Hand-over note, after the visit to the customer

The customer supplies arms, tools and controls to builders of service robots and remote-handling cells, who fit them into their own machines. Several of them now ask for a human-like hand that copies an operator's sensor glove, for demonstrations and light handling. The customer wants to buy it from us complete: a right, five-finger robot hand on its own base.

What it must do:
- Bend where a human hand bends, with fifteen joints. The glove and its receiver are theirs and send six position commands over CAN: one curl for each finger, plus the thumb's curl and its swing across the palm.
- Press with 14 N at the tip of a half-closed finger and 18 N at the thumb's tip. Carry 0.6 kg on any one fingertip.
- Go from open hand to fist within 2 s.
- Keep hold of an object when the supply is cut.

What it must fit:
- An arm or bench flange to ISO 9409-1-40-4-M6.
- 24 V, at most 60 W, with CAN on the same four-pole M8 A-coded connector.
- Palm no wider than 95 mm without the thumb. At most 340 mm from flange to straight fingertip. At most 1.1 kg with the base.

Use is indoors and dry, up to eight hours a day, with a grip every ten seconds or so. The machine builders do their own repairs, so a damaged finger must be exchangeable with ordinary hand tools.

Volume is 200 a year. To reach their price we need a works cost of about €2,500.

We are a small robotics maker with our own assembly and test benches. Our suppliers cover castings, plastics and rubber, sheet metal, machining, printing, forgings, gears, springs, motors, electronics and surface treatment.

---

**Six commands, fifteen joints**

Six commands settle the first question: six drives, and nine joints that follow. A motor in every joint would not fit anyway. A 12 mm gear motor with encoder is 35.5 mm long, and a human-sized middle phalanx has 25 mm from joint to joint. The finger drives go into the palm.

The following joints could be pulled by tendons. A tendon only pulls, so each joint would need a return spring, and it stretches, so the machine builder would be re-tensioning it. I choose steel links instead. A crossed link runs from a fixed pin behind the knuckle to a pin in front of the middle joint, and a second one from the first phalanx to the tip. With the finger straight they turn the middle joint 0.9 times and the end joint about 0.8 times as fast as the knuckle.

That coupling costs tip force, because the pad moves faster than the knuckle alone would move it. For a straight long finger the effective lever is 88.5 + 0.9 × 42 + 0.8 × 17 = 140 mm. Half closed it is about 95 mm, so 14 N asks for 1.3 N m at the knuckle.

**1.3 N m inside a 12 mm block**

Four fingers at 19.2 mm pitch leave a knuckle block 12 mm wide. A worm wheel on the knuckle, of 5 mm radius, would take 1.3 / 0.005 = 260 N on its teeth. At module 0.5 and 4 mm width that is about 400 MPa, too much for bronze. A screw spreads the force over many turns and has the palm's length to work in.

So the motor turns an M3 spindle. A bronze nut on it pulls two 1.5 mm rods, and these turn a steel crank of 7.2 mm radius. At 0.4 A the 29.2:1 gearhead gives 85 mN m. With 34 % screw efficiency the nut pulls 2π × 0.085 × 0.34 / 0.0005, or about 360 N. The crank is clocked so that its lever is 7.2 mm half closed, 5.1 mm open and 5.3 mm in a fist. The worst case is 360 × 0.0051 × 0.9, less the return spring, or 1.63 N m. An efficiency below one half also means that the screw locks itself, so the grip survives a power cut without a brake.

The nut travels 10.2 mm. The unloaded spindle turns at about 800 rpm, or 6.7 mm/s, so a fist takes 1.5 s.

The crank runs in bronze bushes of 7.2 mm outside diameter. A 6 mm ball bearing is 10 mm across, and the rods' eyes come within 4.7 mm of the axis, so it would foul them. Even with the bushes, the rods have to bow by 0.75 mm. A square shaft carries the torque into both cheeks of the first phalanx, which straddles the block.

The first link is loaded hardest in a fist. The pad's effective lever is then only about 25 mm, the pad can press with 65 N, and the link pulls with about 640 N. It also has to pass round the crank's hub, so it is curved there and 3.3 mm deep, against 2.2 mm in its waist. Pull and bending add up to about 670 MPa at the inner edge of that curve, so the sheet must be full-hard 301, which yields at 965 MPa. Its fatigue life is still to be worked out.

An extension spring on each finger's crank, 4.6 to 9.1 N, keeps the play of thread, rods and bushes on one side.

**A thumb that swings without loading its motor**

The thumb has the same kind of module, with a 25:1 gearhead, shorter rods and a compression spring. It gives 1.78 N m. With the thumb straight the effective lever is about 76 mm, which makes 23 N.

Its swing could be driven by a gear motor on the swing axis. Then the motor's 3 mm output shaft would be the thumb's hinge and take every grip. I give the yoke its own stepped steel shaft in two flanged bushes, and let the gear motor lie across the palm and turn the yoke through a crank and a short link. The worm locks. Since the thumb stands out and will be knocked, a clutch slips at 1.1 N m. The rating is 0.46 N m at the yoke, or 0.46 / 0.076 = 6 N across the thumb's tip.

A hard grip twists the thumb's post on the frame by an estimated 6.9 N m. Two 3 mm dowels 16.3 mm apart take it with about 420 N each. The post is 7075, and it locates shaft, crank and motor mount together.

**What carries, what covers, and what €2,500 allows**

Load-bearing palm shells would save a piece, but nylon is some forty times softer than aluminium. One milled 7075 frame carries everything: two deep spines between the motors hold a beam, and each finger module sits in its own 12.05 mm channel. No joint or drive hangs on the shells or thumb covers.

At 200 hands a year the cost aim decides the processes. Four injection moulds at perhaps €8,000 each would add €160 a hand in the first year, so shells and covers are printed in black PA12 powder. The housing halves need pin holes reamed to a position of 0.02 mm whatever the blank, so I mill them from 6061 and skip the casting tool. Links are laser-cut from 1.5 mm sheet and reamed. Base, end plate and collar are turned. The tips must be soft, so NBR is moulded over aluminium cores and keyed through a 3 mm hole. One 12 × 24 mm coreless motor serves all six drives.

**Leads and board**

The supply lead rises from the M8 inlet through the hollow base and a 15 mm hole in the collar. One board behind the drives holds six bridges, controller and CAN. Each motor has a flat six-core lead; the thumb's is clamped in a sleeve and hangs in a loop, so that it can follow the swing. No wire enters a finger. Grip force is worked out from motor current, which goes off once the screws hold.

After every switch-on a curl drive must stay still until the glove asks for an open digit. Then it runs gently to its open stop and counts from there, before it follows the glove. The controller as now laid out stores the counts at a power cut instead, which has to change with the hand release described below: a stored position would be false if someone had opened the digit by hand meanwhile, and the controller could not tell.

**Putting it together, and changing a finger**

Each module is built lying in its right half: rod, link, motor with nut, crank, second rod. The left half closes over two pins. The phalanges follow. The four modules are screwed into the frame, then the finished thumb unit, the springs, palm shell and board. The end plate is bolted to the arm first, and the base goes over it.

To change a finger, the back shell, board, spring bar and palm shell come off. Then four M1.6 screws free the module to the rear. The thumb comes off forwards with its post, by three M2.5 screws and its spring's M1.6 screw, once its lead and the swing motor's are free. That takes only hand tools, but it is not quick.

**Check against the brief**

- Fifteen joints from six commands: met.
- 14 N, finger half closed: met at peak torque, 1.63 / 0.095 = 17 N. A straight finger gives only about 12 N.
- 18 N at the thumb: met at peak torque, 23 N at its weakest, straight.
- 0.6 kg (5.9 N) on a fingertip: met, 12 N at peak with the finger straight. The rated torque gives 6.0 N, which leaves nothing for the finger's own weight, so a lift draws briefly on the peak. So does a load across the thumb's tip, where the swing gives 0.66 / 0.076 = 8.7 N at peak.
- Fist within 2 s: met unloaded, 1.5 s.
- Grip kept without power: met, screws and worm lock themselves.
- Freeing a person without power: missed. A person's finger can be caught in that grip, so before any hand goes to a customer or a demonstration, each of the five curl drives must get a release that opens it by hand from a peak grip, with the supply off and the shells on. The model does not have it. I still have to work out where it acts. From fist to open a finger's spindle takes 20 turns, but its motor about 600, so a key would have to reach the spindle itself. A catch between nut and crank would be quicker, but it must hold the nut's full 360 N and still let go under it.
- Flange and connector: met, with four 6.6 mm holes on a 40 mm circle, a 25 mm pilot, and a four-pole M8 A inlet that takes 3 A for our 2.3 A. The customer still has to give us the CAN message format.
- 60 W: met, (5 × 0.4 + 0.3) A × 24 V + 0.4 W for the electronics = 56 W.
- Palm width: met, 82 mm of 95. Height: met, 299 mm of 340 above the flange.
- Mass: met, 860 g budgeted. My sum by groups comes nearer 920 g, still under 1.1 kg.
- Indoor, dry use: met; nothing is sealed.
- Eight hours a day: to be tested, above all the wear of nut and link pins.
- Finger exchange with hand tools: met on paper, time to be tested.
- €2,500: not costed; suppliers' prices, above all for motors and milled parts, must be added up before release. One motor type, printed covers, cut links and no casting tools serve it.

Some weak spots stay open. The link pins are not preloaded, which I estimate leaves 1.3 mm of play at a straight fingertip. With the hand on its side, the thumb's weight can beat its swing spring and free nearly 3 mm at the tip. I have to ask the customer whether both suit copying a glove; if not, the links need closer pin holes and the swing a stronger spring. The fingertips feel nothing. The motor units are made to order, and their figures are still estimates, which the maker has to confirm before release.

design.py (build123d, millimetres) builds the pieces and their assembly, and ends with product, the parts list, where each made piece names the folder of its shop programs. Part 1 of 3:

FILE: design.py
"""Five-finger linkage hand, right, on its base: six drives, fifteen joints."""
import math
from functools import cache

from build123d import *

# Base and wrist
BASE_D, BASE_TOP, BASE_EDGE = 60, 100, 2.5
BASE_BORE, BASE_ROOF, BASE_NECK = 48, 94, 34
SPIGOT_D, SPIGOT_H, SPIGOT_PLAY = 44, 7, 0.05
PLATE_H, PLATE_TOP, PLATE_SPIGOT_D, PLATE_ROOM = 4, 12, 54, 14
PLATE_SCREW_Z, PLATE_SCREW_ANGLES, PLATE_SINK_D, PLATE_TAP = 8.4, (20, 110, 200, 290), 7, 6
MOUNT_PCD, MOUNT_PILOT, MOUNT_PILOT_H, MOUNT_PIN = 40, 25, 2.5, 6  # the tool's side of ISO 9409-1-40-4-M6
MOUNT_PLAY, MOUNT_SINK_D, MOUNT_SINK_Z = 0.02, 11, 7  # the plate is bolted on first, then the base goes over it
INLET_Z, INLET_SEAT, INLET_FACE, INLET_THREAD = 22, 29, 14, 10  # M8 A-coded inlet in an M10 x 0.75 hole
COLLAR_D, COLLAR_H, COLLAR_SCREW_Z, COLLAR_SINK_D = 50, 10, 4, 4.1
COLLAR_BOSS_D, COLLAR_BOSS_H, COLLAR_GROOVE, COLLAR_RECESS = 45.2, 2, 1, 7.2
LEAD_HOLE, LEAD_HOLE_D = (-4.5, 13), 15  # passes the supply plug
WRIST_Z = BASE_TOP + COLLAR_H
QUARTERS, DIAGONALS = (0, 90, 180, 270), (45, 135, 225, 315)
LEAD_IN, PIN_LEAD_IN = 0.4, 0.3

FINGER_PITCH, FINGER_MID, KNUCKLE_Y = 19.2, 2.6, 2
FINGERS = [(name, FINGER_MID + (k - 1.5) * FINGER_PITCH, z, bend) for k, (name, z, bend) in
           enumerate((("little", 201, 2), ("ring", 203.5, 0), ("middle", 205, 22), ("index", 202.5, 44)))]
FINGER_RANGE = 90
LENGTHS = {"finger": (46.5, 25, 25), "little": (41.5, 21.5, 22), "thumb": (36, 0, 27.5)}  # joint to joint to tip
PIN_D, PIN_PRESS, PIN_RUN = 2, 0.01, 0.04  # ground pins, tight in holes reamed +0.004/0 and greased in larger ones
DOWEL_ROOM = 0.04  # the dowel holes of the post and the left housing halves are reamed so much larger, for the scatter of the pins' distance
ANCHOR, THUMB_ANCHOR = (3.8, 4.5), (5, 6.2)  # fixed pins of the first link, y and z from the knuckle
MIDDLE_EYE, SECOND_ANCHOR, TIP_EYE = (-5.8, 2.4), (2.8, 3), (-4.8, 1.4)  # link pins, from their joints
TONGUE_W, FORK_W, LINK_SLOT = 7, 7.2, 1.8
LINK_T, LINK_EYE, LINK_WAIST = 1.5, 1.9, 1.1
KNUCKLE_HOLLOW, KNUCKLE_BELLY = (4.6, 3.6, -3.8), (5, 1.5, 5)  # x, y, radius: the first link curves round the crank's hub in a fist, and is deepest there
BLEND_R, HOLLOW_END, BELLY_END, EYE_NECK, EYE_NECK_R = 10, 12, 14, 2.1, 1  # where its edges run into the waist, and the waist into the far eye
CHEEK_R, STRADDLE_W = 5.5, 12.3
THUMB_STRADDLE_W = 12.4  # no screw draws the thumb's cheeks in: each stands 0.07 clear of the crank
SHOULDER_Z, TIP_ROOT, TIP_SLOT_Z = 7, 4.8, 3.8
MIDDLE_BORE, MIDDLE_BORE_Y, MIDDLE_BORE_Z, MIDDLE_FORK = 7, -0.7, 8, 8
MIDDLE_SLOT_END = ((-9, 5.4), (6, 11.4))
FIRST_BORE = 9.5
SIDE_DIMPLES, SIDE_DIMPLE_D, SIDE_DIMPLE_X, DIMPLE_SCREW, DIMPLE_PILOT = ((-4.2, 18.5), (-4.2, 24.5)), 2.5, -5.6, 1.2, 0.95
SCOOP_R, SCOOP_DEPTH, SCOOP_LINE = 5, 0.6, ((2.4, 13.5), (3, 27))
RIDGE_PITCH, RIDGE_W, RIDGE_DEPTH = 1.3, 0.5, 0.3

# Drive module, one for each digit: y and z from the knuckle, the nose towards -y. Its two halves are the knuckle block
BLOCK_W, BLOCK_NOSE, BLOCK_TOP, BLOCK_SLOT = 12, -11, 9.5, 3.2
SLOT_FLOOR, THUMB_WINDOW = -1.5, (-7.4, 2.5)  # the thumb's slot is bridged in front of this y and above this z
BLOCK_FACE, BLOCK_BACK = -12, 7
CRANK_R, CRANK_T, CRANK_HUB, JOURNAL_D = 7.2, 4.8, 7, 5.97
CRANK_ROOM, HUB_ROOM, CRANK_FLOAT = 5.1, 4.1, 0.05
BUSH_D, BUSH_BORE, BUSH_L, BUSH_LIP_D, BUSH_PRESS = 7.2, 6.02, 3, 6.4, 0.02
BUSH_NOSE, BUSH_MOUTH, SEAT_MOUTH = 0.3, 0.15, 7.8  # lead-ins
SQUARE, SQUARE_PLAY, SHAFT_L, THUMB_SHAFT_L = 3.5, 0.03, 15.4, 15.6  # a finger's is short, so that its screw draws both cheeks onto the crank
CHEEK_X, SHAFT_HEAD_D, SHAFT_HEAD_H = 7.82, 5.5, 0.6
HOUSING_SCREWS = {"finger": ((0.4, -13.5), (-9.3, -23.5)), "thumb": ((0.2, -12), (-9.5, -14.5))}
DOWELS, COVER_HOLE = {"finger": (0.9, -19.5), "thumb": (0, -8)}, (4.2, -20.8)  # the anchor pin locates the halves, and a dowel clocks them
FACE_SCREW_X, FACE_SCREW_Z, FACE_TAP = 4, (-10.2, -17.5), 3.1
BACK_SCREW_X, BACK_SCREW_Z, BACK_TAP = 3.8, (-7.4, -13.4), 3.2

# The drive in a module: y and z from the knuckle, tilted so that the motor leans towards the module's back
DRIVE_TILT, SPINDLE_Y, SPINDLE_D = 5, -5.6, 3
CRANK_UP, ROD_L = {"finger": 48, "thumb": -18}, {"finger": 14.8, "thumb": 9.5}  # the crank's angle with the digit straight
ROD_BOW, BOW_ROOM = (0.75, (4, 5.2, 9.5)), ((-7, -4.6, 2.1), (-6.4, -7, 2.1))  # a finger's rods bow round the crank's bushes, and the guide's mouth is eased for them
DRIVE_FOOT, SPINDLE_L = {"finger": -26, "thumb": -17.8}, {"finger": 18, "thumb": 12.6}  # the motor's shoulder, and the spindle's end from there
ROD_PIN, ROD_EYE, ROD_ROOM, STOP_GAP = 3, 2.5, 8.2, 0.25  # the rods' eyes reach their slot's ends 2 to 3 degrees beyond the digit's range, with the nut 0.6 or more off the motor
NUT_DEPTH, NUT_H, NUT_PLAY, TRUNNION_SPAN, GUIDE_TOP = 6, 5, 0.08, 8, -4.2  # the trunnions cross the spindle's axis
MOTOR_D, GEARHEAD_L, CAN_L, ENCODER_D, ENCODER_L = 12, 8.5, 24, 10, 3
MOTOR_NECK, NECK_L, NECK_PLAY = 5.6, 1.7, 0.1
FLANGE_W, FLANGE_T, FLANGE_SQUEEZE = 3.9, 1.1, 0.04  # the halves clamp the flange's two flats
MOTOR_L = GEARHEAD_L + CAN_L + ENCODER_L

# Return springs open each digit against its drive, so that all play in thread, rods and bushes lies on one side
TAIL_R, TAIL_ANGLE, TAIL_EYE, TAIL_T, HOOK_HOLE = 9, -59, 1.5, LINK_T, 1.2  # a finger's crank has a tail
RETURN_D, RETURN_WIRE, RETURN_COILS, RETURN_FREE, RETURN_DROP = 4.5, 0.6, 60, 43, -56  # 4.6 N open, 9.1 N in a fist: 980 MPa in the hooks, 41 % of the wire's strength
TOE_R, TOE_ANGLE, TOE_NOSE = 5.5, -16, 2  # the thumb's crank has a toe
PUSH_D, PUSH_WIRE, PUSH_COILS, PUSH_FREE, PUSH_SEAT = 4, 0.5, 11, 17.5, (4.1, -15)  # compression spring: 8 N open, 12 N closed

# Thumb: it swings about an upright axis; r is measured from that axis
SWING_AT, SWING_NOW, SWING_RANGE = (27, -12), -25, (-105, -17)
THUMB_R, THUMB_Z, THUMB_LEAN, THUMB_RANGE, THUMB_JOINT_Y = 46, 170.5, 36, 35, 4
YOKE_W, YOKE_ARM, YOKE_LUG_R, YOKE_WEB_R = 12, 3.5, 5, 6
YOKE_ARM_END, FORK_RELIEF = -5.3, (4.85, 1.6)  # r and radius of the fork's corners
STOP_EAR, STOP_NECK = (6.5, 37, 2), -16  # the yoke's web meets the post 2 degrees beyond each end of the swing
LOWER_LUG, POST_Z, UPPER_LUG = (124, 128.5), (129, 137), (137.5, 145)
ARM_Z, ARM_BOSS_R, ARM_STEP = (130.2, 136), 6, ((19.4, -17), (21.5, -3))  # the post's arm is thinner than the block at its end
SWING_MOTOR_AT, SWING_MOTOR_Z, SHELF_T = (13, -12.8), 147, 3
YOKE_PIN_R, YOKE_PIN_LEAD, SWING_CRANK_R, SWING_SPAN = 6, -40, 4.7, 13.5  # the crank turns 1.27 times as fast as the yoke, or more
SWING_EYE, SWING_HUB, SWING_CORE = 2.2, 6.8, 5
SWING_SLOT, SWING_CRANK_TOP, SWING_SEAT = (139.6, 141.3), 143.5, 2.55  # the crank runs in a bush below and a bush above its link
SWING_HOLLOWS, SWING_BELLY = ((9.4, 4.3, -3.9), (4.4, 1.8, -2.8)), (5, 0.4, 5)  # x, y, radius: the link curves round the yoke's bush and the crank's core, and is deepest at the core
YOKE_SLOT_CORNER, YOKE_PIN_DEPTH, YOKE_GAP = (8.4, -1.6), 10, 0.6
LUG_HOLE, LUG_HOLE_D = (2, 126.2), 1  # r and z; retaining compound goes in here
WORM_BOX, WORM_BOX_W, WORM_BOX_H = (-7, 12), 14, 10
WORM_PLATE_SCREW, WORM_PLATE_NOTCHES = (-0.8, -4.9, 2.4), ((-3.6, 0), (-4.4, -WORM_BOX_H))  # on the box's front plate: x, z and the head's diameter
WORM_SHAFT, WORM_FLAT, WORM_SHAFT_L, WORM_BOSS, WORM_BOSS_H = 3, 2.5, 10, 6, 1  # D shaft of the worm gear motor, and the pilot that enters the crank's upper bush
D_FIT, D_FLOAT = 0.01, 0.04  # the crank's bore is close across the shaft's flat, for little backlash, and floats along it, which leaves the link's push to the bushes
WORM_SCREW, WORM_THREAD, WHEEL_D, WHEEL_Z = 5.2, 3.6, 12, (-6, -2)  # its holes, and its last wheel: module 0.5, 22 teeth
PIVOT_D, PIVOT_PRESS, PIVOT_RUN, PIVOT_MOUTH, PIVOT_GAP = 5, 0.02, 0.03, 5.5, 0.3  # the swing shaft is pressed into the post down to its shoulder
THRUST_D, THRUST_T = 9, 0.4  # the yoke's two bronze bushes bear on the post with their flanges, with 0.2 of end play
SPRING_R, SPRING_WIRE, SPRING_Z, SPRING_END, SPRING_LEG, SPRING_SCREW_Z = 5.2, 0.7, (146.6, 154.8), -40, 3.6, 158
MANDREL_D, MANDREL_TOP = 8.6, 155
BRACKET_X, BRACKET_FRONT, POST_FOOT_Z, POST_HEEL_X = -8, -17, (122, 143), 8.6
POST_HEEL_BACK, POST_HEEL_R = -10, 2  # the heel stands below and above the arm's root, and reaches round the frame's edge
POST_SWELL_X, POST_SWELL = 4.4, (9.6, -17.5, 3)  # the root swells forward beside the screws' heads
POST_SCREWS, POST_DOWELS = ((-4.5, 125.2), (2, 132.5), (2, 139.8)), ((2.4, 125.2), (-4.8, 139.8))  # the dowels take the twist of the thumb's grip
POST_DOWEL, POST_DOWEL_L, DOWEL_SLIP, DOWEL_PILOT = 3, 8, 0.02, 2.85
DOWEL_DEPTH = 4.1  # frame and post are reamed so deep, which holds the dowels captive
ARM_LEFT, ARM_BACK = 5.6, -3  # the arm reaches back beside the frame, and carries the motor mount there
WALL_Y, WALL_RECESS, SHELF_R, SHELF_EAR, MOUNT_DOWEL_AT = (-9.8, -5.2), 4.3, 5.7, 2.5, (2.3, 5.8)  # the mount's wall behind the crank, and its shelf
COVER_WALL, COVER_SCREWS, COVER_SLOT = 1.3, ((-8.75, -10.4), (-7.8, -44.5)), (1.6, 2, -40)  # the slot's width, and its ends in y and z
COVER_RELIEF_R, COVER_RELIEF_Z = 11, (146.4, 151)  # the covers' inner edge passes the swing's gearbox
COVER_VENTS = (((3.5, -45), 3.2), ((-11.5, -42.5), 1.4), ((1.5, -52.5), 1.4))
# Thumb cover rows, in the thumb's frame: z, x from and to, y from and to, fullness towards -y and +y
COVER_ROWS = [(-56, -4.5, 4.5, -2.5, 7, 2.4, 2.4), (-54.6, -7.4, 7.4, -6, 9.6, 2.6, 2.6), (-50, -8.6, 8.6, -10.2, 10.8, 3.2, 2.8),
              (-44, -9, 9, -14.6, 12.2, 4, 3.2), (-36, -9.3, 9.3, -17.6, 14, 4.2, 4), (-24, -9.4, 9.4, -16, 14.5, 4.4, 5),
              (-10, -9.4, 9.4, -13.8, 14.5, 4.6, 5), (0, -9.4, 9.4, -12.6, 14.5, 4.6, 5)]

# Frame and board
FRAME_FRONT, FRAME_SEAT, FRAME_BACK, FRAME_SILL = -12.5, KNUCKLE_Y + BLOCK_FACE, -7.8, 155.6
CREST_Z, CREST_W, CHANNEL_PLAY, CHANNEL_Z = -8, 14.6, 0.05, -30.5  # each module sits in a channel; z from its knuckle
BEAM_FRONT, BEAM_X, BEAM_TOP = -15, (-31, 35.5), 179  # the beam under the modules
GAP_X = [FINGER_MID + k * FINGER_PITCH for k in (-1, 0, 1)]
SPINE_W, SPINE_BACK, SPINE_TOP = 5.4, 9.5, 181.5  # two spines between the motors carry the beam
BAY_X, BAY_Z, BAY_BACK = (-26, 12), (145, 159.6), -5.5  # the swing motor lies across in front of them
FRAME_Z, FOOT_TOP, FOOT_X, FRAME_EDGE_X = WRIST_Z + COLLAR_BOSS_H - COLLAR_GROOVE, 119, (-16, 11.5), GAP_X[1] + SPINE_W / 2
FOOT_SCREWS, FOOT_TAP = [(x, y) for x in (-11, 7.5) for y in (-8, 5)], 7
SPACERS, SPACER_L = ((GAP_X[0], 152), (GAP_X[0], 178), (GAP_X[2], 168)), 4
SHELL_SPACER, SHELL_SPACER_L = (GAP_X[1], 123), 8
BAR_Z, BAR_EDGE, BAR_EAR, SPINE_TAP = 145, 2.8, 1.7, 5.8  # the bar for the return springs
PALM_SCREWS = ((GAP_X[0], 186.5), (GAP_X[2], 186.5), (-11.5, 126))
BOARD_X, BOARD_Z, BOARD_T, BOARD_CUT, BOARD_HOLE = (-22, 26), (136, 184), 1.6, 1, 2.7
BOARD_Y = SPINE_BACK + SPACER_L
# x of each motor's socket, and whether it lies under the board: little to index finger, thumb swing, thumb
SOCKETS = ((-6, True), (4, True), (14, True), (19, False), (-16, True), (9, False))
SUPPLY_SOCKET, SOCKET_Z = -4.5, 136.7

# Palm rows: z, x from and to, y from and to, fullness of the front and the back
PALM_ROWS = [(110, -24.8, 24.8, -24.8, 24.8, 2, 2), (118, -25.5, 26, -24.6, 24.7, 2.1, 2), (125, -27.4, 29.3, -24.3, 24.7, 2.4, 2.15),
             (133.5, -31.3, 34.6, -23.8, 24.7, 2.9, 2.55), (141, -34.3, 39, -23.3, 24.5, 3.4, 2.55), (150, -35.9, 40.7, -22.6, 24.2, 4, 2.5),
             (158, -36.9, 41.3, -22, 24.1, 4.6, 2.45), (169, -38, 41.8, -21, 24, 5.3, 2.4), (182, -38.8, 42.3, -19.9, 22.8, 6, 2.4),
             (195, -39.2, 42.7, -18.8, 20.8, 6, 2.65), (206, -39, 42.9, -18.4, 18.4, 6, 2.85)]
SHELL_WALL, SHELL_SEAM, SEAM_GAP = 1.8, 3, 0.5
PALM_RIM = ((-42, 189.4), (4, 194.6), (46, 191.4))  # x, z along the front
SIDE_RIM = ((-11, 189), (-4, 193.5), (3, 198), (9, 202.3), (15, 203.6), (30, 204))  # y, z up the sides
WINDOW_X, WINDOW_Z, WINDOW_R = 13, (118.5, 159.5), 8
SILL_X, SILL_Z, SILL_R = -6, 112.5, 20.5  # a rib inside stiffens the strip under the window
RIB_TOP, RIB_PITCH, RIB_COUNT, RIB_W, RIB_DEPTH, RIB_ARCH = 188.6, 7, 10, 1, 0.55, 1.6

TAP_DRILL = {1.6: 1.25, 2: 1.6, 2.5: 2.05, 3: 2.5, 4: 3.3, 6: 5}
PITCH = {1.6: 0.35, 2: 0.4, 2.5: 0.45, 3: 0.5, 4: 0.7, 6: 1}
CLEAR = {1.6: 1.8, 2: 2.2, 2.5: 2.7, 3: 3.4, 6: 6.6}
SINK_D = 4.6  # for M2 countersunk heads
DOWEL_POSITION = 0.02  # zone of the holes of a pair of pins, which are spotted, drilled and reamed in one set-up
THRUST_BAND = 0.03  # plus or minus, on the thickness of a yoke bush's flange
LOW = (Align.CENTER, Align.CENTER, Align.MIN)
HIGH = (Align.CENTER, Align.CENTER, Align.MAX)


# Sketch and feature helpers
def turned(point, degrees):
    c, s = math.cos(math.radians(degrees)), math.sin(math.radians(degrees))
    return point[0] * c - point[1] * s, point[0] * s + point[1] * c


def plus(a, b):
    return a[0] + b[0], a[1] + b[1]


def heading(a, b):
    return math.degrees(math.atan2(b[1] - a[1], b[0] - a[0]))


def chained(corners):
    """A face from corners (start, middle, end), joined by straight lines; a sharp corner has no middle."""
    edges = []
    for (start, middle, end), following in zip(corners, corners[1:] + corners[:1]):
        if middle:
            edges.append(Edge.make_three_point_arc(start, middle, end))
        if math.dist(end, following[0]) > 1e-6:
            edges.append(Edge.make_line(end, following[0]))
    face = Face(Wire(edges))
    return face if face.normal_at().Z > 0 else -face


def outline(*points):
    """A polygon; a third number rounds that corner."""
    corners = []
    for before, here, after in zip(points[-1:] + points[:-1], points, points[1:] + points[:1]):
        at, radius = Vector(here[:2]), here[2] if len(here) > 2 else 0
        a, b = (Vector(before[:2]) - at).normalized(), (Vector(after[:2]) - at).normalized()
        half = math.acos(a.dot(b)) / 2
        spots = (at + a * radius / math.tan(half), at + (a + b).normalized() * radius * (1 / math.sin(half) - 1), at + b * radius / math.tan(half)) if radius else (at, None, at)
        corners.append(tuple(p if p is None else (p.X, p.Y) for p in spots))
    return chained(corners)


def around(*circles):
    """The outline that runs anticlockwise round circles (u, v, radius); a negative radius is a hollow, 0 a corner."""
    normals = [heading(a, b) - math.degrees(math.acos((a[2] - b[2]) / math.dist(a[:2], b[:2]))) for a, b in zip(circles, circles[1:] + circles[:1])]
    corners = []
    for (u, v, radius), come, go in zip(circles, normals[-1:] + normals[:-1], normals):
        sweep = (go - come) % 360 - (360 if radius < 0 else 0)
        spots = [plus((u, v), turned((radius, 0), come + sweep * k / 2)) for k in range(3)]
        corners.append((spots[0], spots[1] if radius else None, spots[2]))
    return chained(corners)


def box_outline(u0, u1, v0, v1, radius=0):
    return outline((u0, v0, radius), (u1, v0, radius), (u1, v1, radius), (u0, v1, radius))


def along_x(face, x0, x1, mode=Mode.ADD):
    extrude(Plane.YZ.offset(x0) * face, x1 - x0, dir=(1, 0, 0), mode=mode)


def along_y(face, y0, y1, mode=Mode.ADD):
    extrude(Plane.XZ.offset(-y0) * face, y1 - y0, dir=(0, 1, 0), mode=mode)


def along_z(face, z0, z1, mode=Mode.ADD):
    extrude(Plane.XY.offset(z0) * face, z1 - z0, dir=(0, 0, 1), mode=mode)


def spun(*profile):
    revolve(Plane.XZ * outline(*profile), Axis.Z)


def rod(at, way, d, length):
    return Solid.make_cylinder(d / 2, length, Plane(at, z_dir=way))


def hole(at, way, d, depth, mouth=0):
    """A hole from a face inward; mouth is the diameter of its chamfer or countersink."""
    add(rod(at, way, d, depth), mode=Mode.SUBTRACT)
    if mouth:
        add(Solid.make_cone(mouth / 2, d / 2, (mouth - d) / 2, Plane(at, z_dir=way)), mode=Mode.SUBTRACT)


def blind_thread(at, way, d, depth):
    hole(at, way, d, depth)
    hole(at, way, TAP_DRILL[d], depth + 2 * PITCH[d])


def cross_holes(spots, d):
    for y, z in spots:
        hole((-20, y, z), (1, 0, 0), d, 40)


def evened(rows, count):
    """Rows at even steps, on curves that pass through the given ones and never overshoot them."""
    steps = [math.hypot(b[0] - a[0], max(abs(v - u) for u, v in zip(a[1:5], b[1:5]))) for a, b in zip(rows, rows[1:])]
    rates = [[(v - u) / h for u, v in zip(a, b)] for a, b, h in zip(rows, rows[1:], steps)]
    slopes = [rates[0], *([2 * p * q / (p + q) if p * q > 0 else 0 for p, q in zip(a, b)] for a, b in zip(rates, rates[1:])), rates[-1]]
    for i in range(count):
        s, k = i * sum(steps) / (count - 1), 0
        while k < len(steps) - 1 and s > steps[k]:
            s, k = s - steps[k], k + 1
        t, h = s / steps[k], steps[k]
        yield [(1 + 2 * t) * (1 - t) ** 2 * a + t * (1 - t) ** 2 * h * p + t * t * (3 - 2 * t) * b + t * t * (t - 1) * h * q
               for a, b, p, q in zip(rows[k], rows[k + 1], slopes[k], slopes[k + 1])]


def sculpted(rows, count=14, spokes=36):
    """A smooth solid along z; each section is an oval whose two halves have their own fullness (2: an ellipse)."""
    sections = []
    for z, x0, x1, y0, y1, front, back in evened(rows, count):
        points = []
        for k in range(spokes):
            c, s = turned((1, 0), 90 + 360 * k / spokes)
            power = back if s > 0 else front
            reach = (abs(c) ** power + abs(s) ** power) ** (-1 / power)
            points.append(Vector((x0 + x1 + (x1 - x0) * c * reach) / 2, (y0 + y1 + (y1 - y0) * s * reach) / 2, z))
        sections.append(Wire([Edge.make_spline(points, periodic=True, parameters=list(range(spokes + 1)))]))
    return Solid.make_loft(sections)


def inset(rows, wall, past=(0, 0)):
    """The rows of the room inside a wall; past moves the first and the last row along z."""
    out = []
    for k, row in enumerate(rows):
        a, b = rows[max(k - 1, 0)], rows[min(k + 1, len(rows) - 1)]
        sides = [row[i] + wall * min(math.hypot(1, (b[i] - a[i]) / (b[0] - a[0])), 1.3) * (1 if i % 2 else -1) for i in range(1, 5)]
        out.append((row[0] + (past[0] if k == 0 else past[1] if k == len(rows) - 1 else 0), *sides, *row[5:]))
    return out


def rounded_loft(rows):
    """A phalanx's skin through rows: z, half width, y of the palm side and of the back, and their corner radii."""
    return Solid.make_loft([(Pos(0, 0, z) * outline((-w, y0, r0), (w, y0, r0), (w, y1, r1), (-w, y1, r1))).outer_wire() for z, w, y0, y1, r0, r1 in rows])


# Base and wrist
def make_base():
    r, seat, spigot, top = BASE_D / 2, PLATE_SPIGOT_D / 2, (SPIGOT_D - SPIGOT_PLAY) / 2, BASE_TOP + SPIGOT_H
    with BuildPart() as base:
        spun((seat + LEAD_IN, PLATE_H), (r, PLATE_H), (r, BASE_TOP - BASE_EDGE), (r - BASE_EDGE, BASE_TOP), (spigot, BASE_TOP),
             (spigot, top - LEAD_IN), (spigot - LEAD_IN, top), (BASE_NECK / 2, top), (BASE_NECK / 2, BASE_ROOF), (BASE_BORE / 2, BASE_ROOF),
             (BASE_BORE / 2, PLATE_ROOM), (seat, PLATE_ROOM), (seat, PLATE_H + LEAD_IN))
        for angle in QUARTERS:
            hole((*turned((SPIGOT_D / 2, 0), angle), BASE_TOP + COLLAR_SCREW_Z), (*turned((-1, 0), angle), 0), 2, 7)
        for angle in PLATE_SCREW_ANGLES:
            hole((*turned((r, 0), angle), PLATE_SCREW_Z), (*turned((-1, 0), angle), 0), CLEAR[3], 4, PLATE_SINK_D)
        hole((0, INLET_SEAT, INLET_Z), (0, 1, 0), INLET_FACE, 3)
        hole((0, INLET_SEAT, INLET_Z), (0, -1, 0), INLET_THREAD, 10)
    return base.part


def make_end_plate():
    r, pilot, spigot = BASE_D / 2, (MOUNT_PILOT - MOUNT_PLAY) / 2, (PLATE_SPIGOT_D - SPIGOT_PLAY) / 2
    with BuildPart() as plate:
        spun((0, 0), (pilot - LEAD_IN, 0), (pilot, LEAD_IN), (pilot, MOUNT_PILOT_H), (r - LEAD_IN, MOUNT_PILOT_H), (r, MOUNT_PILOT_H + LEAD_IN),
             (r, PLATE_H), (spigot, PLATE_H), (spigot, PLATE_TOP - LEAD_IN), (spigot - LEAD_IN, PLATE_TOP), (0, PLATE_TOP))
        for angle in DIAGONALS:
            at = (*turned((MOUNT_PCD / 2, 0), angle), PLATE_TOP)
            hole(at, (0, 0, -1), CLEAR[6], PLATE_TOP)
            hole(at, (0, 0, -1), MOUNT_SINK_D, PLATE_TOP - MOUNT_SINK_Z)
        hole((MOUNT_PCD / 2, 0, MOUNT_PILOT_H), (0, 0, 1), MOUNT_PIN, PLATE_TOP, MOUNT_PIN + 2 * LEAD_IN)
        for angle in PLATE_SCREW_ANGLES:
            blind_thread((*turned((spigot, 0), angle), PLATE_SCREW_Z), (*turned((-1, 0), angle), 0), 3, PLATE_TAP)
    return plate.part


def collar_groove():
    """Clocks the frame."""
    return box_outline(-COLLAR_D, COLLAR_D, FRAME_FRONT - 0.05, SPINE_BACK + 0.05)


def make_collar():
    r, boss, top = COLLAR_D / 2, COLLAR_BOSS_D / 2, COLLAR_H + COLLAR_BOSS_H
    with BuildPart() as collar:
        spun((0, COLLAR_RECESS), (SPIGOT_D / 2, COLLAR_RECESS), (SPIGOT_D / 2, LEAD_IN), (SPIGOT_D / 2 + LEAD_IN, 0), (r - LEAD_IN, 0), (r, LEAD_IN),
             (r, COLLAR_H - LEAD_IN), (r - LEAD_IN, COLLAR_H), (boss, COLLAR_H), (boss, top - LEAD_IN), (boss - LEAD_IN, top), (0, top))
        along_z(collar_groove(), top - COLLAR_GROOVE, top, Mode.SUBTRACT)
        for x, y in FOOT_SCREWS:
            hole((x, y, top), (0, 0, -1), CLEAR[3], 6)
        hole((*LEAD_HOLE, top), (0, 0, -1), LEAD_HOLE_D, 6)
        for angle in QUARTERS:
            hole((*turned((r, 0), angle), COLLAR_SCREW_Z), (*turned((-1, 0), angle), 0), CLEAR[2], 4, COLLAR_SINK_D)
    return collar.part


FACE_SCREWS = [(x + side * FACE_SCREW_X, z + dz) for _, x, z, _ in FINGERS for dz in FACE_SCREW_Z for side in (-1, 1)]
SPRING_HOOK = plus(SWING_AT, turned((SPRING_R, 0), SPRING_END))
SPRING_SCREW = (SPRING_HOOK[0] + (SPRING_WIRE + 1.6) / 2, SPRING_SCREW_Z)
BAR_SCREWS = [(x, BAR_Z) for x in GAP_X[:2]]
BAR_HOOKS = [(x, z + RETURN_DROP) for _, x, z, _ in FINGERS]


def channels():
    w = (BLOCK_W + CHANNEL_PLAY) / 2
    return [box_outline(x - w, x + w, z + CHANNEL_Z, z + 10, 3.1) for _, x, z, _ in FINGERS]


def swing_bay():
    return box_outline(*BAY_X, *BAY_Z, 3.1)


def frame_head():
    crest = [(x + side * CREST_W / 2, z + CREST_Z, 3.1) for _, x, z, _ in FINGERS[::-1] for side in (1, -1)]
    return outline((-27, BAY_Z[1], 4), (20, BAY_Z[1], 6), (27, FRAME_SILL, 4), (35, FRAME_SILL, 2), (crest[0][0], 166, 6), *crest, (crest[-1][0], 170, 6))


def beam_outline():
    return (frame_head() & box_outline(*BEAM_X, BAY_Z[0], BEAM_TOP, 2)).face()


def make_frame():
    left, (stub_x, stub_z) = GAP_X[0] - SPINE_W / 2, SPACERS[2]
    with BuildPart() as frame:
        along_y(outline((FOOT_X[0], FRAME_Z), (FOOT_X[1], FRAME_Z), (FOOT_X[1], FOOT_TOP, 1), (FRAME_EDGE_X, FOOT_TOP, 3.1), (FRAME_EDGE_X, SPINE_TOP),
                        (left, SPINE_TOP), (left, FOOT_TOP, 6)), FRAME_FRONT, SPINE_BACK)
        along_y(box_outline(left + SPINE_W, FRAME_EDGE_X - SPINE_W, FOOT_TOP + 1, 200, 3.1), FRAME_BACK, SPINE_BACK, Mode.SUBTRACT)
        along_y(swing_bay(), FRAME_FRONT, BAY_BACK, Mode.SUBTRACT)
        along_y(frame_head(), FRAME_FRONT, FRAME_BACK)
        along_y(beam_outline(), BEAM_FRONT, FRAME_FRONT)
        along_y(box_outline(stub_x - SPINE_W / 2, stub_x + SPINE_W / 2, stub_z - 3.5, stub_z + 3.5, 1), FRAME_BACK, SPINE_BACK)
        for channel in channels():
            along_y(channel, FRAME_SEAT, FRAME_BACK, Mode.SUBTRACT)
        for spots, d in ((FACE_SCREWS, CLEAR[1.6]), (PALM_SCREWS, CLEAR[2])):
            for x, z in spots:
                hole((x, FRAME_FRONT, z), (0, 1, 0), d, FRAME_BACK - FRAME_FRONT)
        for x, z in POST_DOWELS:
            hole((x, FRAME_FRONT, z), (0, 1, 0), POST_DOWEL, DOWEL_DEPTH, POST_DOWEL + 2 * PIN_LEAD_IN)
            hole((x, FRAME_FRONT, z), (0, 1, 0), DOWEL_PILOT, FRAME_BACK - FRAME_FRONT + 0.9)
        for at, way, d, depth in frame_threads():
            blind_thread(at, way, d, depth)
    return frame.part


def frame_threads():
    """Place, direction, size and depth of each."""
    return [*(((x, y, FRAME_Z), (0, 0, 1), 3, FOOT_TAP) for x, y in FOOT_SCREWS),
            *(((x, FRAME_FRONT, z), (0, 1, 0), 2.5, SPINE_TAP) for x, z in POST_SCREWS),
            *(((x, SPINE_BACK, z), (0, -1, 0), 2.5, SPINE_TAP) for x, z in (*SPACERS, SHELL_SPACER, *BAR_SCREWS)),
            ((SPRING_SCREW[0], BEAM_FRONT, SPRING_SCREW[1]), (0, 1, 0), 1.6, 4)]


def make_spring_bar():
    """Its y is the height above its screws."""
    ears = [(x + side * BAR_EAR, z + BAR_EAR - BAR_Z, 1) for x, z in BAR_HOOKS[::-1] for side in (1, -1)]
    with BuildPart() as bar:
        along_z(outline((ears[-1][0], -BAR_EDGE, 1), (ears[0][0], -BAR_EDGE, 1), *ears), -LINK_T / 2, LINK_T / 2)
        for spots, d in ((BAR_SCREWS, CLEAR[2.5]), (BAR_HOOKS, HOOK_HOLE)):
            for x, z in spots:
                hole((x, z - BAR_Z, -LINK_T), (0, 0, 1), d, 2 * LINK_T)
    return bar.part


# Palm shells
def rib_line(z):
    left, right = -44, 48
    arcs = [Edge.make_three_point_arc((left, z - RIB_ARCH + dz), (-4, z + dz), (right, z - 1.5 * RIB_ARCH + dz)) for dz in (-RIB_W / 2, RIB_W / 2)]
    return Face(Wire([*arcs, *(Edge.make_line(arcs[0] @ t, arcs[1] @ t) for t in (0, 1))]))


@cache
def palm_skin(wall=0):
    return sculpted(inset(PALM_ROWS, wall, (-1, 1)) if wall else PALM_ROWS, 16, 48)


def above_rim():
    def sky(curve):
        a, b = curve @ 0, curve @ 1
        return Face(Wire([curve, Edge.make_line(b, (b.X, 215)), Edge.make_line((b.X, 215), (a.X, 215)), Edge.make_line((a.X, 215), a)]))
    front = Solid.extrude(Plane.XZ.offset(40) * sky(Edge.make_three_point_arc(*PALM_RIM)), (0, 80, 0))
    dip = Solid.extrude(Plane.YZ.offset(-50) * sky(Edge.make_spline([Vector(p) for p in SIDE_RIM])), (100, 0, 0))
    return front & (dip + Solid.make_box(100, 30, 40, Plane((-50, SIDE_RIM[0][0] - 30, 180))))


def palm_half(y0, y1):
    return (palm_skin() - palm_skin(SHELL_WALL) - above_rim()) & Solid.make_box(100, y1 - y0, 120, Plane((-50, y0, WRIST_Z + SEAM_GAP * 0.6)))


def make_palm_shell():
    ribs = [Solid.extrude(Plane.XZ.offset(30) * rib_line(RIB_TOP - k * RIB_PITCH), (0, 19, 0)) - palm_skin(RIB_DEPTH) for k in range(RIB_COUNT)]
    bosses = [rod((x, FRAME_FRONT, z), (0, -1, 0), 6.4, 14) & palm_skin(SHELL_WALL / 2) for x, z in PALM_SCREWS]
    seam = SHELL_SEAM - SEAM_GAP / 2
    sill = Solid.make_box(50, 40, WINDOW_Z[0] - SILL_Z, Plane((SILL_X, seam - 40, SILL_Z))) - rod((0, 0, WRIST_Z), (0, 0, 1), 2 * SILL_R, 20)
    sill &= palm_skin(SHELL_WALL / 2)
    with BuildPart() as shell:
        add(palm_half(-40, seam))
        add(sill)
        along_y(box_outline(WINDOW_X, 70, *WINDOW_Z, WINDOW_R), -40, 10, Mode.SUBTRACT)
        add(ribs, mode=Mode.SUBTRACT)
        add(bosses)
        for x, z in PALM_SCREWS:
            hole((x, FRAME_FRONT, z), (0, -1, 0), 3, 4.5)
    return shell.part


SIDE_SCREWS = [((x + side * BLOCK_W / 2, KNUCKLE_Y + COVER_HOLE[0], z + COVER_HOLE[1]), (side, 0, 0)) for (_, x, z, _), side in ((FINGERS[0], -1), (FINGERS[3], 1))]
BACK_SCREWS = [*SIDE_SCREWS, ((SHELL_SPACER[0], SPINE_BACK + SHELL_SPACER_L, SHELL_SPACER[1]), (0, 1, 0))]
BOSS_FLOOR = 2.2


def make_back_shell():
    bosses = [rod(at, way, d, 16) & palm_skin(SHELL_WALL / 2) for (at, way), d in zip(BACK_SCREWS, (6, 6, 8))]
    with BuildPart() as shell:
        add(palm_half(SHELL_SEAM + SEAM_GAP / 2, 40))
        add(bosses)
        for (at, way), d in zip(BACK_SCREWS, (2, 2, 2.5)):
            hole(at, way, d + 0.4, 16)
            hole(Vector(at) + Vector(way) * BOSS_FLOOR, way, 2 * d + 0.3, 16)
    return shell.part


# Drive module
CRANK_TURN = {"finger": FINGER_RANGE, "thumb": -THUMB_RANGE}
TAIL, TOE = turned((TAIL_R, 0), TAIL_ANGLE), turned((TOE_R, 0), TOE_ANGLE)
BUSH_FACE = CRANK_T / 2 + CRANK_FLOAT
TILTED = Rot(0, 0, DRIVE_TILT)


def crank_pin(kind, turn=0):
    return turned((-CRANK_R, 0), DRIVE_TILT - CRANK_UP[kind] + turn)


def foot_corner(kind, y, gap=0):
    """Where the module's tilted foot reaches this y."""
    return y, (DRIVE_FOOT[kind] - gap) / math.cos(math.radians(DRIVE_TILT)) + y * math.tan(math.radians(DRIVE_TILT))


def housing_side_view(kind):
    return outline((*foot_corner(kind, BLOCK_FACE), 2), (*foot_corner(kind, BLOCK_BACK), 2), (BLOCK_BACK, -3, 3), (5.7, 6.2, 2.5), (0, BLOCK_TOP, 3), (BLOCK_NOSE, BLOCK_TOP, 5),
                   (BLOCK_NOSE, -4, 4), (BLOCK_FACE, -6.2, 2))


def eye_way(kind):
    """The curved slot in which the rods' upper eyes run."""
    first, last = sorted((0, CRANK_TURN[kind]))
    r, angle = ROD_EYE + STOP_GAP, lambda turn: heading((0, 0), crank_pin(kind, turn))
    cap = lambda turn, start: tuple(plus(crank_pin(kind, turn), turned((r, 0), angle(turn) + start + k * 90)) for k in range(3))
    flank = lambda radius, *turns: tuple(turned((radius, 0), angle(turn)) for turn in turns)
    middle = (first + last) / 2
    return chained([flank(CRANK_R + r, first, middle, last), cap(last, 0), flank(CRANK_R - r, last, middle, first), cap(first, 180)])


def housing_pockets(kind):
    """Outlines and width, across both halves, of each room in the split face."""
    hub, eye, neck, foot = (0, 0, HUB_ROOM), ROD_EYE + STOP_GAP, (MOTOR_NECK + NECK_PLAY) / 2, DRIVE_FOOT[kind]
    arm = around(hub, *((*crank_pin(kind, turn), eye) for turn in sorted((0, CRANK_TURN[kind]))))
    guide = box_outline(SPINDLE_Y - NUT_DEPTH / 2, SPINDLE_Y + NUT_DEPTH / 2, foot + NECK_L - NECK_PLAY, GUIDE_TOP, 1.05)
    pockets = {"rod channel": ([eye_way(kind), TILTED * guide, *[TILTED * around(*BOW_ROOM)] * (kind == "finger")], ROD_ROOM),
               "motor neck": ([TILTED * box_outline(SPINDLE_Y - neck, SPINDLE_Y + neck, foot - 4, foot + 6)], 2 * neck)}
    if kind == "finger":
        way = RETURN_D / 2 + 0.35
        tail, back, hook = (*TAIL, way), (TAIL_R + 1, SLOT_FLOOR, way), (SPINE_BACK - KNUCKLE_Y, RETURN_DROP, way)
        return pockets | {"link slot": ([box_outline(-16, 11, SLOT_FLOOR, 15)], BLOCK_SLOT), "crank room": ([arm, around(hub, tail, back), around(tail, hook, back)], CRANK_ROOM)}
    toes, (y, z), bore = [(*turned(TOE, turn), TOE_NOSE + 0.5) for turn in (CRANK_TURN[kind], 0)], PUSH_SEAT, PUSH_D / 2 + 0.1
    reliefs = [around(*((y + side * (bore - inward), z + inward, 0.8) for inward in (0.55, 1.2))) for side in (-1, 1)]
    return pockets | {"link slot": ([box_outline(-16, 0, SLOT_FLOOR, THUMB_WINDOW[1]), box_outline(THUMB_WINDOW[0], 11, SLOT_FLOOR, 15)], BLOCK_SLOT),
                      "crank room": ([arm, around(hub, *toes)], CRANK_ROOM),
                      "spring pocket": ([box_outline(y - bore, y + bore, z, -3, 0.8), *reliefs], 2 * bore)}


def housing_pins(kind, side):
    """Holes of the anchor pin and the dowel: place, how far from the split face each begins, and diameter. The dowel slips into the left half."""
    return [(ANCHOR if kind == "finger" else (-THUMB_ANCHOR[0], THUMB_ANCHOR[1]), BLOCK_SLOT / 2, PIN_D), (DOWELS[kind], 0, PIN_D if side > 0 else PIN_D + DOWEL_ROOM)]


def housing_threads(kind, side):
    """A finger's module is screwed to the frame by its face, the thumb's to the yoke by its back."""
    if kind == "finger":
        return [((side * FACE_SCREW_X, BLOCK_FACE, z), (0, 1, 0), 1.6, FACE_TAP) for z in FACE_SCREW_Z]
    return [((side * BACK_SCREW_X, BLOCK_BACK, z), (0, -1, 0), 1.6, BACK_TAP) for z in BACK_SCREW_Z]


def housing_half(kind, side):
    outer, way = side * BLOCK_W / 2, (side, 0, 0)
    with BuildPart() as half:
        along_x(housing_side_view(kind), *sorted((0, outer)))
        for faces, width in housing_pockets(kind).values():
            for face in faces:
                along_x(face, *sorted((0, side * width / 2)), Mode.SUBTRACT)
        hole((side * CRANK_ROOM / 2, 0, 0), way, BUSH_D, BUSH_FACE + BUSH_L - CRANK_ROOM / 2, SEAT_MOUTH)
        cross_holes([(0, 0)], BUSH_LIP_D)
        for spot, start, d in housing_pins(kind, side):
            hole((side * start, *spot), way, d, BLOCK_W, PIN_D + 2 * PIN_LEAD_IN)
        cross_holes([COVER_HOLE] * (kind == "finger"), 2)
        for y, z in HOUSING_SCREWS[kind]:
            hole((outer, y, z), (-side, 0, 0), *((2, BLOCK_W) if side > 0 else (CLEAR[2], BLOCK_W, SINK_D)))
        for thread in housing_threads(kind, side):
            blind_thread(*thread)
    return half.part


def make_right_housing():
    return housing_half("finger", 1)


def make_left_housing():
    return housing_half("finger", -1)


def make_thumb_right_housing():
    return housing_half("thumb", 1)


def make_thumb_left_housing():
    return housing_half("thumb", -1)


def make_bush():
    r, bore = (BUSH_D + BUSH_PRESS) / 2, BUSH_BORE / 2
    with BuildPart() as bush:
        spun((bore, 0), (r - BUSH_NOSE, 0), (r, BUSH_NOSE), (r, BUSH_L), (bore + BUSH_MOUTH, BUSH_L), (bore, BUSH_L - BUSH_MOUTH))
    return bush.part


CRANK_END = STRADDLE_W / 2 - 0.02
JOURNAL_PROFILE = [(JOURNAL_D / 2 - PIN_LEAD_IN, CRANK_END), (JOURNAL_D / 2, CRANK_END - PIN_LEAD_IN), (JOURNAL_D / 2, CRANK_T / 2)]


def crank_web(kind):
    hub = (0, 0, CRANK_HUB / 2)
    return [around(hub, (*crank_pin(kind), ROD_EYE)), *[around(hub, (*TOE, TOE_NOSE))] * (kind == "thumb")]


def crank_of(kind):
    """Its axis is z here; x and y are the module's y and z. A finger's tail is hollowed for the first link's eye."""
    with BuildPart() as crank:
        spun((0, CRANK_END), *JOURNAL_PROFILE, *((r, -z) for r, z in JOURNAL_PROFILE[::-1]), (0, -CRANK_END))
        for face in crank_web(kind):
            along_z(face, -CRANK_T / 2, CRANK_T / 2)
        if kind == "finger":
            along_z(around((0, 0, CRANK_HUB / 2), (*TAIL, TAIL_EYE), (*turned(ANCHOR, -FINGER_RANGE - 2), -LINK_EYE - 0.2)), -TAIL_T / 2, TAIL_T / 2)
            hole((*TAIL, -TAIL_T), (0, 0, 1), HOOK_HOLE, 2 * TAIL_T)
        Box(SQUARE, SQUARE, STRADDLE_W, mode=Mode.SUBTRACT)
        hole((*crank_pin(kind), CRANK_T / 2), (0, 0, -1), ROD_PIN, CRANK_T, ROD_PIN + 2 * PIN_LEAD_IN)
    return crank.part


def make_crank():
    return crank_of("finger")


def make_thumb_crank():
    return crank_of("thumb")


SHAFT_TAP = 4.8


def square_shaft(length, tapped):
    with BuildPart() as shaft:
        Box(SQUARE - SQUARE_PLAY, SQUARE - SQUARE_PLAY, length, align=LOW)
        chamfer(shaft.edges().group_by(Axis.Z)[-1], PIN_LEAD_IN)
        Cylinder(SHAFT_HEAD_D / 2, SHAFT_HEAD_H, align=HIGH)
        if tapped:
            blind_thread((0, 0, length), (0, 0, -1), 2.5, SHAFT_TAP)
    return shaft.part


def make_knuckle_shaft():
    return square_shaft(SHAFT_L, True)


def make_thumb_knuckle_shaft():
    return square_shaft(THUMB_SHAFT_L, False)


def nut_side_view():
    return box_outline((NUT_PLAY - NUT_DEPTH) / 2, (NUT_DEPTH - NUT_PLAY) / 2, -NUT_H / 2, NUT_H / 2, 0.5)


def make_nut():
    """Around the spindle's axis, with its trunnions on x."""
    with BuildPart() as nut:
        along_x(nut_side_view(), -CRANK_T / 2, CRANK_T / 2)
        add(rod((-TRUNNION_SPAN / 2, 0, 0), (1, 0, 0), ROD_PIN, TRUNNION_SPAN))
        chamfer([group[0] for group in nut.edges().group_by(Axis.X) if abs(group[0].center().X) > TRUNNION_SPAN / 2 - 0.01], PIN_LEAD_IN)
        hole((0, 0, NUT_H / 2), (0, 0, -1), SPINDLE_D, NUT_H)
    return nut.part


def link(length, bow=0, crest=None, eye=LINK_EYE, pin_d=PIN_D):
    """A flat link from the origin along x. With a bow, its waist stands so far towards -y between the first two places of crest."""
    with BuildPart() as part:
        with BuildSketch() as plan:
            with Locations((0, 0), (length, 0)):
                Circle(eye)
            stations = [(0, 0), *((x, -bow) for x in crest[:2]), *((x, 0) for x in crest[2:]), (length, 0)] if bow else [(0, 0), (length, 0)]
            add(outline(*((x, y - LINK_WAIST) for x, y in stations), *((x, y + LINK_WAIST) for x, y in stations[::-1])))
            fillet([v for v in plan.vertices() if any(abs(math.dist((v.X, v.Y), (x, 0)) - eye) < 1e-6 and abs(v.Y) > 0.05 for x in (0, length))], 1)
            with Locations((0, 0), (length, 0)):
                Circle((pin_d + PIN_RUN) / 2, mode=Mode.SUBTRACT)
        extrude(amount=LINK_T / 2, both=True)
    return part.part


def curved_link(length, outer, inner):
    """A flat link from the origin along x, whose edge runs out round the outer circles and back round the inner ones."""
    with BuildPart() as part:
        with BuildSketch():
            add(around((0, 0, LINK_EYE), *outer, (length, 0, LINK_EYE), *inner))
            with Locations((0, 0), (length, 0)):
                Circle((PIN_D + PIN_RUN) / 2, mode=Mode.SUBTRACT)
        extrude(amount=LINK_T / 2, both=True)
    return part.part


def first_span(kind):
    if kind == "thumb":
        return math.dist(THUMB_ANCHOR, plus((THUMB_JOINT_Y, LENGTHS[kind][0]), TIP_EYE))
    return math.dist(ANCHOR, plus((0, LENGTHS[kind][0]), MIDDLE_EYE))


def second_span(kind):
    return math.dist(SECOND_ANCHOR, plus((0, LENGTHS[kind][1]), TIP_EYE))


def first_link_of(kind):
    length = first_span(kind)
    outer_neck, inner_neck = ((length - EYE_NECK, side * (LINK_WAIST + EYE_NECK_R), -EYE_NECK_R) for side in (-1, 1))
    return curved_link(length, (KNUCKLE_BELLY, (BELLY_END, -LINK_WAIST - BLEND_R, -BLEND_R), outer_neck),
                       (inner_neck, (HOLLOW_END, LINK_WAIST - BLEND_R, BLEND_R), KNUCKLE_HOLLOW))

def make_drive_rod():
    return link(ROD_L["finger"], *ROD_BOW, eye=ROD_EYE, pin_d=ROD_PIN)


def make_thumb_drive_rod():
    return link(ROD_L["thumb"], eye=ROD_EYE, pin_d=ROD_PIN)


def make_first_link():
    return first_link_of("finger")


def make_little_first_link():
    return first_link_of("little")


def make_second_link():
    return link(second_span("finger"))


def make_little_second_link():
    return link(second_span("little"))


def make_thumb_link():
    return link(first_span("thumb"))


def make_swing_link():
    return curved_link(SWING_SPAN, [SWING_BELLY], SWING_HOLLOWS)


# Phalanges
def first_rows(kind):
    length, slim = LENGTHS[kind][0], 0.4 * (kind == "little")
    if kind == "thumb":
        return [(-7, 7.75, -5.2, 10.4, 3.4, 4.8), (8, 7.7, -5, 10.6, 4.2, 5), (24, 7.2, -4.3, 10.5, 5.6, 5.6), (length + 6, 6.8, -4, 10.2, 5.2, 5.2)]
    return [(-7, 7.75, -8.2 + slim, 5.7, 4.6, 3.2), (8, 7.7, -8.5 + slim, 5.8, 5, 3.6), (27, 7.1, -8.3 + slim, 5.5, 5.4, 4.2), (length + 7, 6.6, -7.9 + slim, 5.2, 4.8, 3.4)]


def first_sizes(kind):
    """The outer joint, the bore's y, and the arch, the fork and the notch as (end z, corner radius)."""
    length = LENGTHS[kind][0]
    if kind == "thumb":
        return (THUMB_JOINT_Y, length), 3, (11.8, 2.05), (length - 6, 2.05), (length - 8.6, 2.05)
    return (0, length), -0.7, (15.5, 3.2), (length - 5, 2.05), (length - 16, 3.55)


def straddle(kind):
    """Width of the fork over the knuckle block."""
    return THUMB_STRADDLE_W if kind == "thumb" else STRADDLE_W


def first_side_view(kind):
    (y, z), *_ = first_sizes(kind)
    if kind == "thumb":
        return around((0, -1, CHEEK_R - 0.5), (12, -4.4, 0), (12, z + 1.5, 0), (y + 2.2, z + 0.4, 3.8), (y, z, 3.8), (y - 7.2, z - 1.8, -3.1), (-7, z - 5.6, 0), (-7, 2, 0))
    return around((0, 0, CHEEK_R), (8, 3, 0), (8, z, 0), (SECOND_ANCHOR[0], z + SECOND_ANCHOR[1], 2.3), (0, z, 4.5), (-7.7, z - 3.1, -3.3), (-11, z - 8, 0), (-9.5, 22, 0))


NOTCH_FLOOR = 1.5  # behind the outer joint's pin


def scoop_centres(side):
    rows = first_rows("thumb")
    width = lambda z: rows[1][1] + (rows[2][1] - rows[1][1]) * (z - rows[1][0]) / (rows[2][0] - rows[1][0])
    return [Vector(side * (width(z) + SCOOP_R - SCOOP_DEPTH), y, z) for y, z in SCOOP_LINE]


def first_phalanx(kind):
    joint, bore_y, arch, fork, notch = first_sizes(kind)
    with BuildPart() as phalanx:
        add(rounded_loft(first_rows(kind)))
        along_x(first_side_view(kind), -10, 10, Mode.INTERSECT)
        along_y(box_outline(-straddle(kind) / 2, straddle(kind) / 2, -15, *arch), -12, 12, Mode.SUBTRACT)
        along_y(box_outline(-FORK_W / 2, FORK_W / 2, fork[0], 70, fork[1]), -12, 12, Mode.SUBTRACT)
        along_y(box_outline(-FORK_W / 2, FORK_W / 2, notch[0], 70, notch[1]), -12, joint[0] + NOTCH_FLOOR, Mode.SUBTRACT)
        hole((0, bore_y, 0), (0, 0, 1), FIRST_BORE, notch[0] + 4)
        Box(20, SQUARE, SQUARE, mode=Mode.SUBTRACT)
        cross_holes([joint] if kind == "thumb" else [joint, plus(joint, SECOND_ANCHOR)], PIN_D)
        if kind == "thumb":
            for side in (-1, 1):
                a, b = scoop_centres(side)
                run = (b - a).length
                half = around((0, 0, SCOOP_R), (0, run, SCOOP_R)) & box_outline(0, 10, -10, run + 10)
                across = (b - a).cross(Vector(1, 0, 0))
                add(Solid.revolve((Plane(a, x_dir=across, z_dir=across.cross(b - a)) * half).face(), 360, Axis(a, b - a)), mode=Mode.SUBTRACT)
        else:
            for y, z in SIDE_DIMPLES:
                hole((SIDE_DIMPLE_X, y, z), (-1, 0, 0), SIDE_DIMPLE_D, 4)
                hole((SIDE_DIMPLE_X, y, z), (1, 0, 0), DIMPLE_PILOT, 4)
    return phalanx.part


def make_first_phalanx():
    return first_phalanx("finger")


def make_little_first_phalanx():
    return first_phalanx("little")


def make_thumb_phalanx():
    return first_phalanx("thumb")


def middle_rows(kind):
    length, slim = LENGTHS[kind][1], 0.2 * (kind == "little")
    return [(SHOULDER_Z, 6.6 - slim, -7.7, 5.1, 4.4, 4), (length / 2 + 4, 6.55 - slim, -7.6, 5, 4.5, 4), (length + 5, 6.3 - slim, -7.2, 4.7, 4.4, 3.8)]


def tongue_holes(eye):
    """The joint's running hole and the hole of the link's pin, each with a lead-in."""
    for spot, d in (((0, 0), PIN_D + PIN_RUN), (eye, PIN_D)):
        hole((TONGUE_W / 2, *spot), (-1, 0, 0), d, TONGUE_W, PIN_D + 2 * PIN_LEAD_IN)


def middle_phalanx(kind):
    length = LENGTHS[kind][1]
    (y0, z0), (y1, z1) = MIDDLE_SLOT_END
    with BuildPart() as phalanx:
        add(rounded_loft(middle_rows(kind)))
        along_x(around((9, 0, 0), (9, length - 2, 0), (0, length, 4.3), (-9, length - 8.3, 0), (-9, 0, 0)), -10, 10, Mode.INTERSECT)
        along_x(around((0, 0, 2.5), (*SECOND_ANCHOR, -1.55), (3.4, 4.7, 0), (3.4, SHOULDER_Z, 0), (-6.9, SHOULDER_Z, 0), (*MIDDLE_EYE, 2.1)), -TONGUE_W / 2, TONGUE_W / 2)
        along_y(box_outline(-FORK_W / 2, FORK_W / 2, length - MIDDLE_FORK, 50, 2.05), -12, 12, Mode.SUBTRACT)
        hole((0, MIDDLE_BORE_Y, MIDDLE_BORE_Z), (0, 0, 1), MIDDLE_BORE, length)
        along_x(outline((y0, -5), (y1, -5), (y1, z1), (y0, z0)), -LINK_SLOT / 2, LINK_SLOT / 2, Mode.SUBTRACT)
        tongue_holes(MIDDLE_EYE)
        cross_holes([(0, length)], PIN_D)
    return phalanx.part


def make_middle_phalanx():
    return middle_phalanx("finger")


def make_little_middle_phalanx():
    return middle_phalanx("little")


CORE_KEY, CORE_KEY_D = (-0.3, 9.5), 3  # the rubber runs through this hole


def core_side_view(kind):
    if kind == "thumb":
        return around((0, 0, 4.2), (1.8, 17, 2.2), (-5, 1.4, 2.9))
    return around((0, 0, 3.8), (0.4, 13.6, 2.2), (*TIP_EYE, 2.1))


@cache
def tip_core(kind):
    with BuildPart() as core:
        along_x(core_side_view(kind), -TONGUE_W / 2, TONGUE_W / 2)
        along_x(box_outline(-12, 12, -6, TIP_SLOT_Z), -LINK_SLOT / 2, LINK_SLOT / 2, Mode.SUBTRACT)
        tongue_holes(TIP_EYE)
        cross_holes([CORE_KEY], CORE_KEY_D)
    return core.part


def make_tip_core():
    return tip_core("finger")


def make_thumb_core():
    return tip_core("thumb")


def tip_rows(kind):
    """Stations as shares of the length, with half width, pad side and nail side."""
    span = LENGTHS[kind][2] - TIP_ROOT
    if kind == "thumb":
        stations = [(0, 6.7, -8.4, 6), (0.25, 6.8, -8.5, 6.3), (0.5, 6.5, -7.2, 6.4), (0.72, 5.7, -4.3, 6.4), (0.88, 4.5, -0.7, 6.2), (0.97, 3, 2.5, 5.9), (1, 1.4, 4, 5.4)]
    else:
        k = 0.94 if kind == "little" else 1
        stations = [(0, 6.5 * k, -7.3, 4.8), (0.22, 6.5 * k, -7.5, 4.8), (0.46, 6.3 * k, -6.9, 4.7), (0.7, 5.8 * k, -5, 4.5), (0.87, 4.9 * k, -2.5, 4.2), (0.97, 3.4 * k, 0, 3.7), (1, 1.8 * k, 1.4, 3)]
    return [(TIP_ROOT + share * span, -w, w, y0, y1, 2.5, 2.8) for share, w, y0, y1 in stations]


@cache
def tip_form(kind):
    """The tip's outside, with the ridges of its pad and the line round the pad."""
    rows, length = tip_rows(kind), LENGTHS[kind][2]
    skin, under = sculpted(rows, 12, 24), sculpted(inset(rows, RIDGE_DEPTH, (-0.5, -RIDGE_DEPTH)), 11, 24)
    start, flank = TIP_ROOT + 1.6, rows[0][3] + 5
    border = lambda z: flank + 3.4 * (z - start) / (length - start)
    top = length - 2.6
    marks = outline((-12, start), (flank, start, 3), (border(top), top), (border(top) - RIDGE_W, top), (flank - RIDGE_W, start + RIDGE_W, 2.5), (-12, start + RIDGE_W))
    ridges = [box_outline(-12, border(z) - 1.2, z, z + RIDGE_W) for k in range(2, 20) if (z := start + k * RIDGE_PITCH) < top]
    return skin - [Solid.extrude(Plane.YZ.offset(-9) * face, (18, 0, 0)) - under for face in (marks, *ridges)]


def fingertip(kind):
    core = tip_core("thumb" if kind == "thumb" else "finger")
    with BuildPart() as tip:
        add(tip_form(kind))
        add(core, mode=Mode.SUBTRACT)
    return tip.part


def make_fingertip():
    return fingertip("finger")


def make_little_fingertip():
    return fingertip("little")


def make_thumb_tip():
    return fingertip("thumb")


# Thumb swing. The yoke is drawn in the thumb's plane: x is r
THUMB_IN_PLANE = Pos(THUMB_R, 0, THUMB_Z) * Rot(0, THUMB_LEAN, 0) * Rot(0, 0, -90)
YOKE_PIN = turned((YOKE_PIN_R, 0), YOKE_PIN_LEAD)


def in_plane(y, z):
    """r and height of a place given in the thumb's own y and z."""
    return plus((THUMB_R, THUMB_Z), turned((y, z), -THUMB_LEAN))


YOKE_SCREWS = [THUMB_IN_PLANE * Pos(side * BACK_SCREW_X, -BLOCK_BACK - YOKE_ARM, z) * Rot(90, 0, 0) for z in BACK_SCREW_Z for side in (-1, 1)]
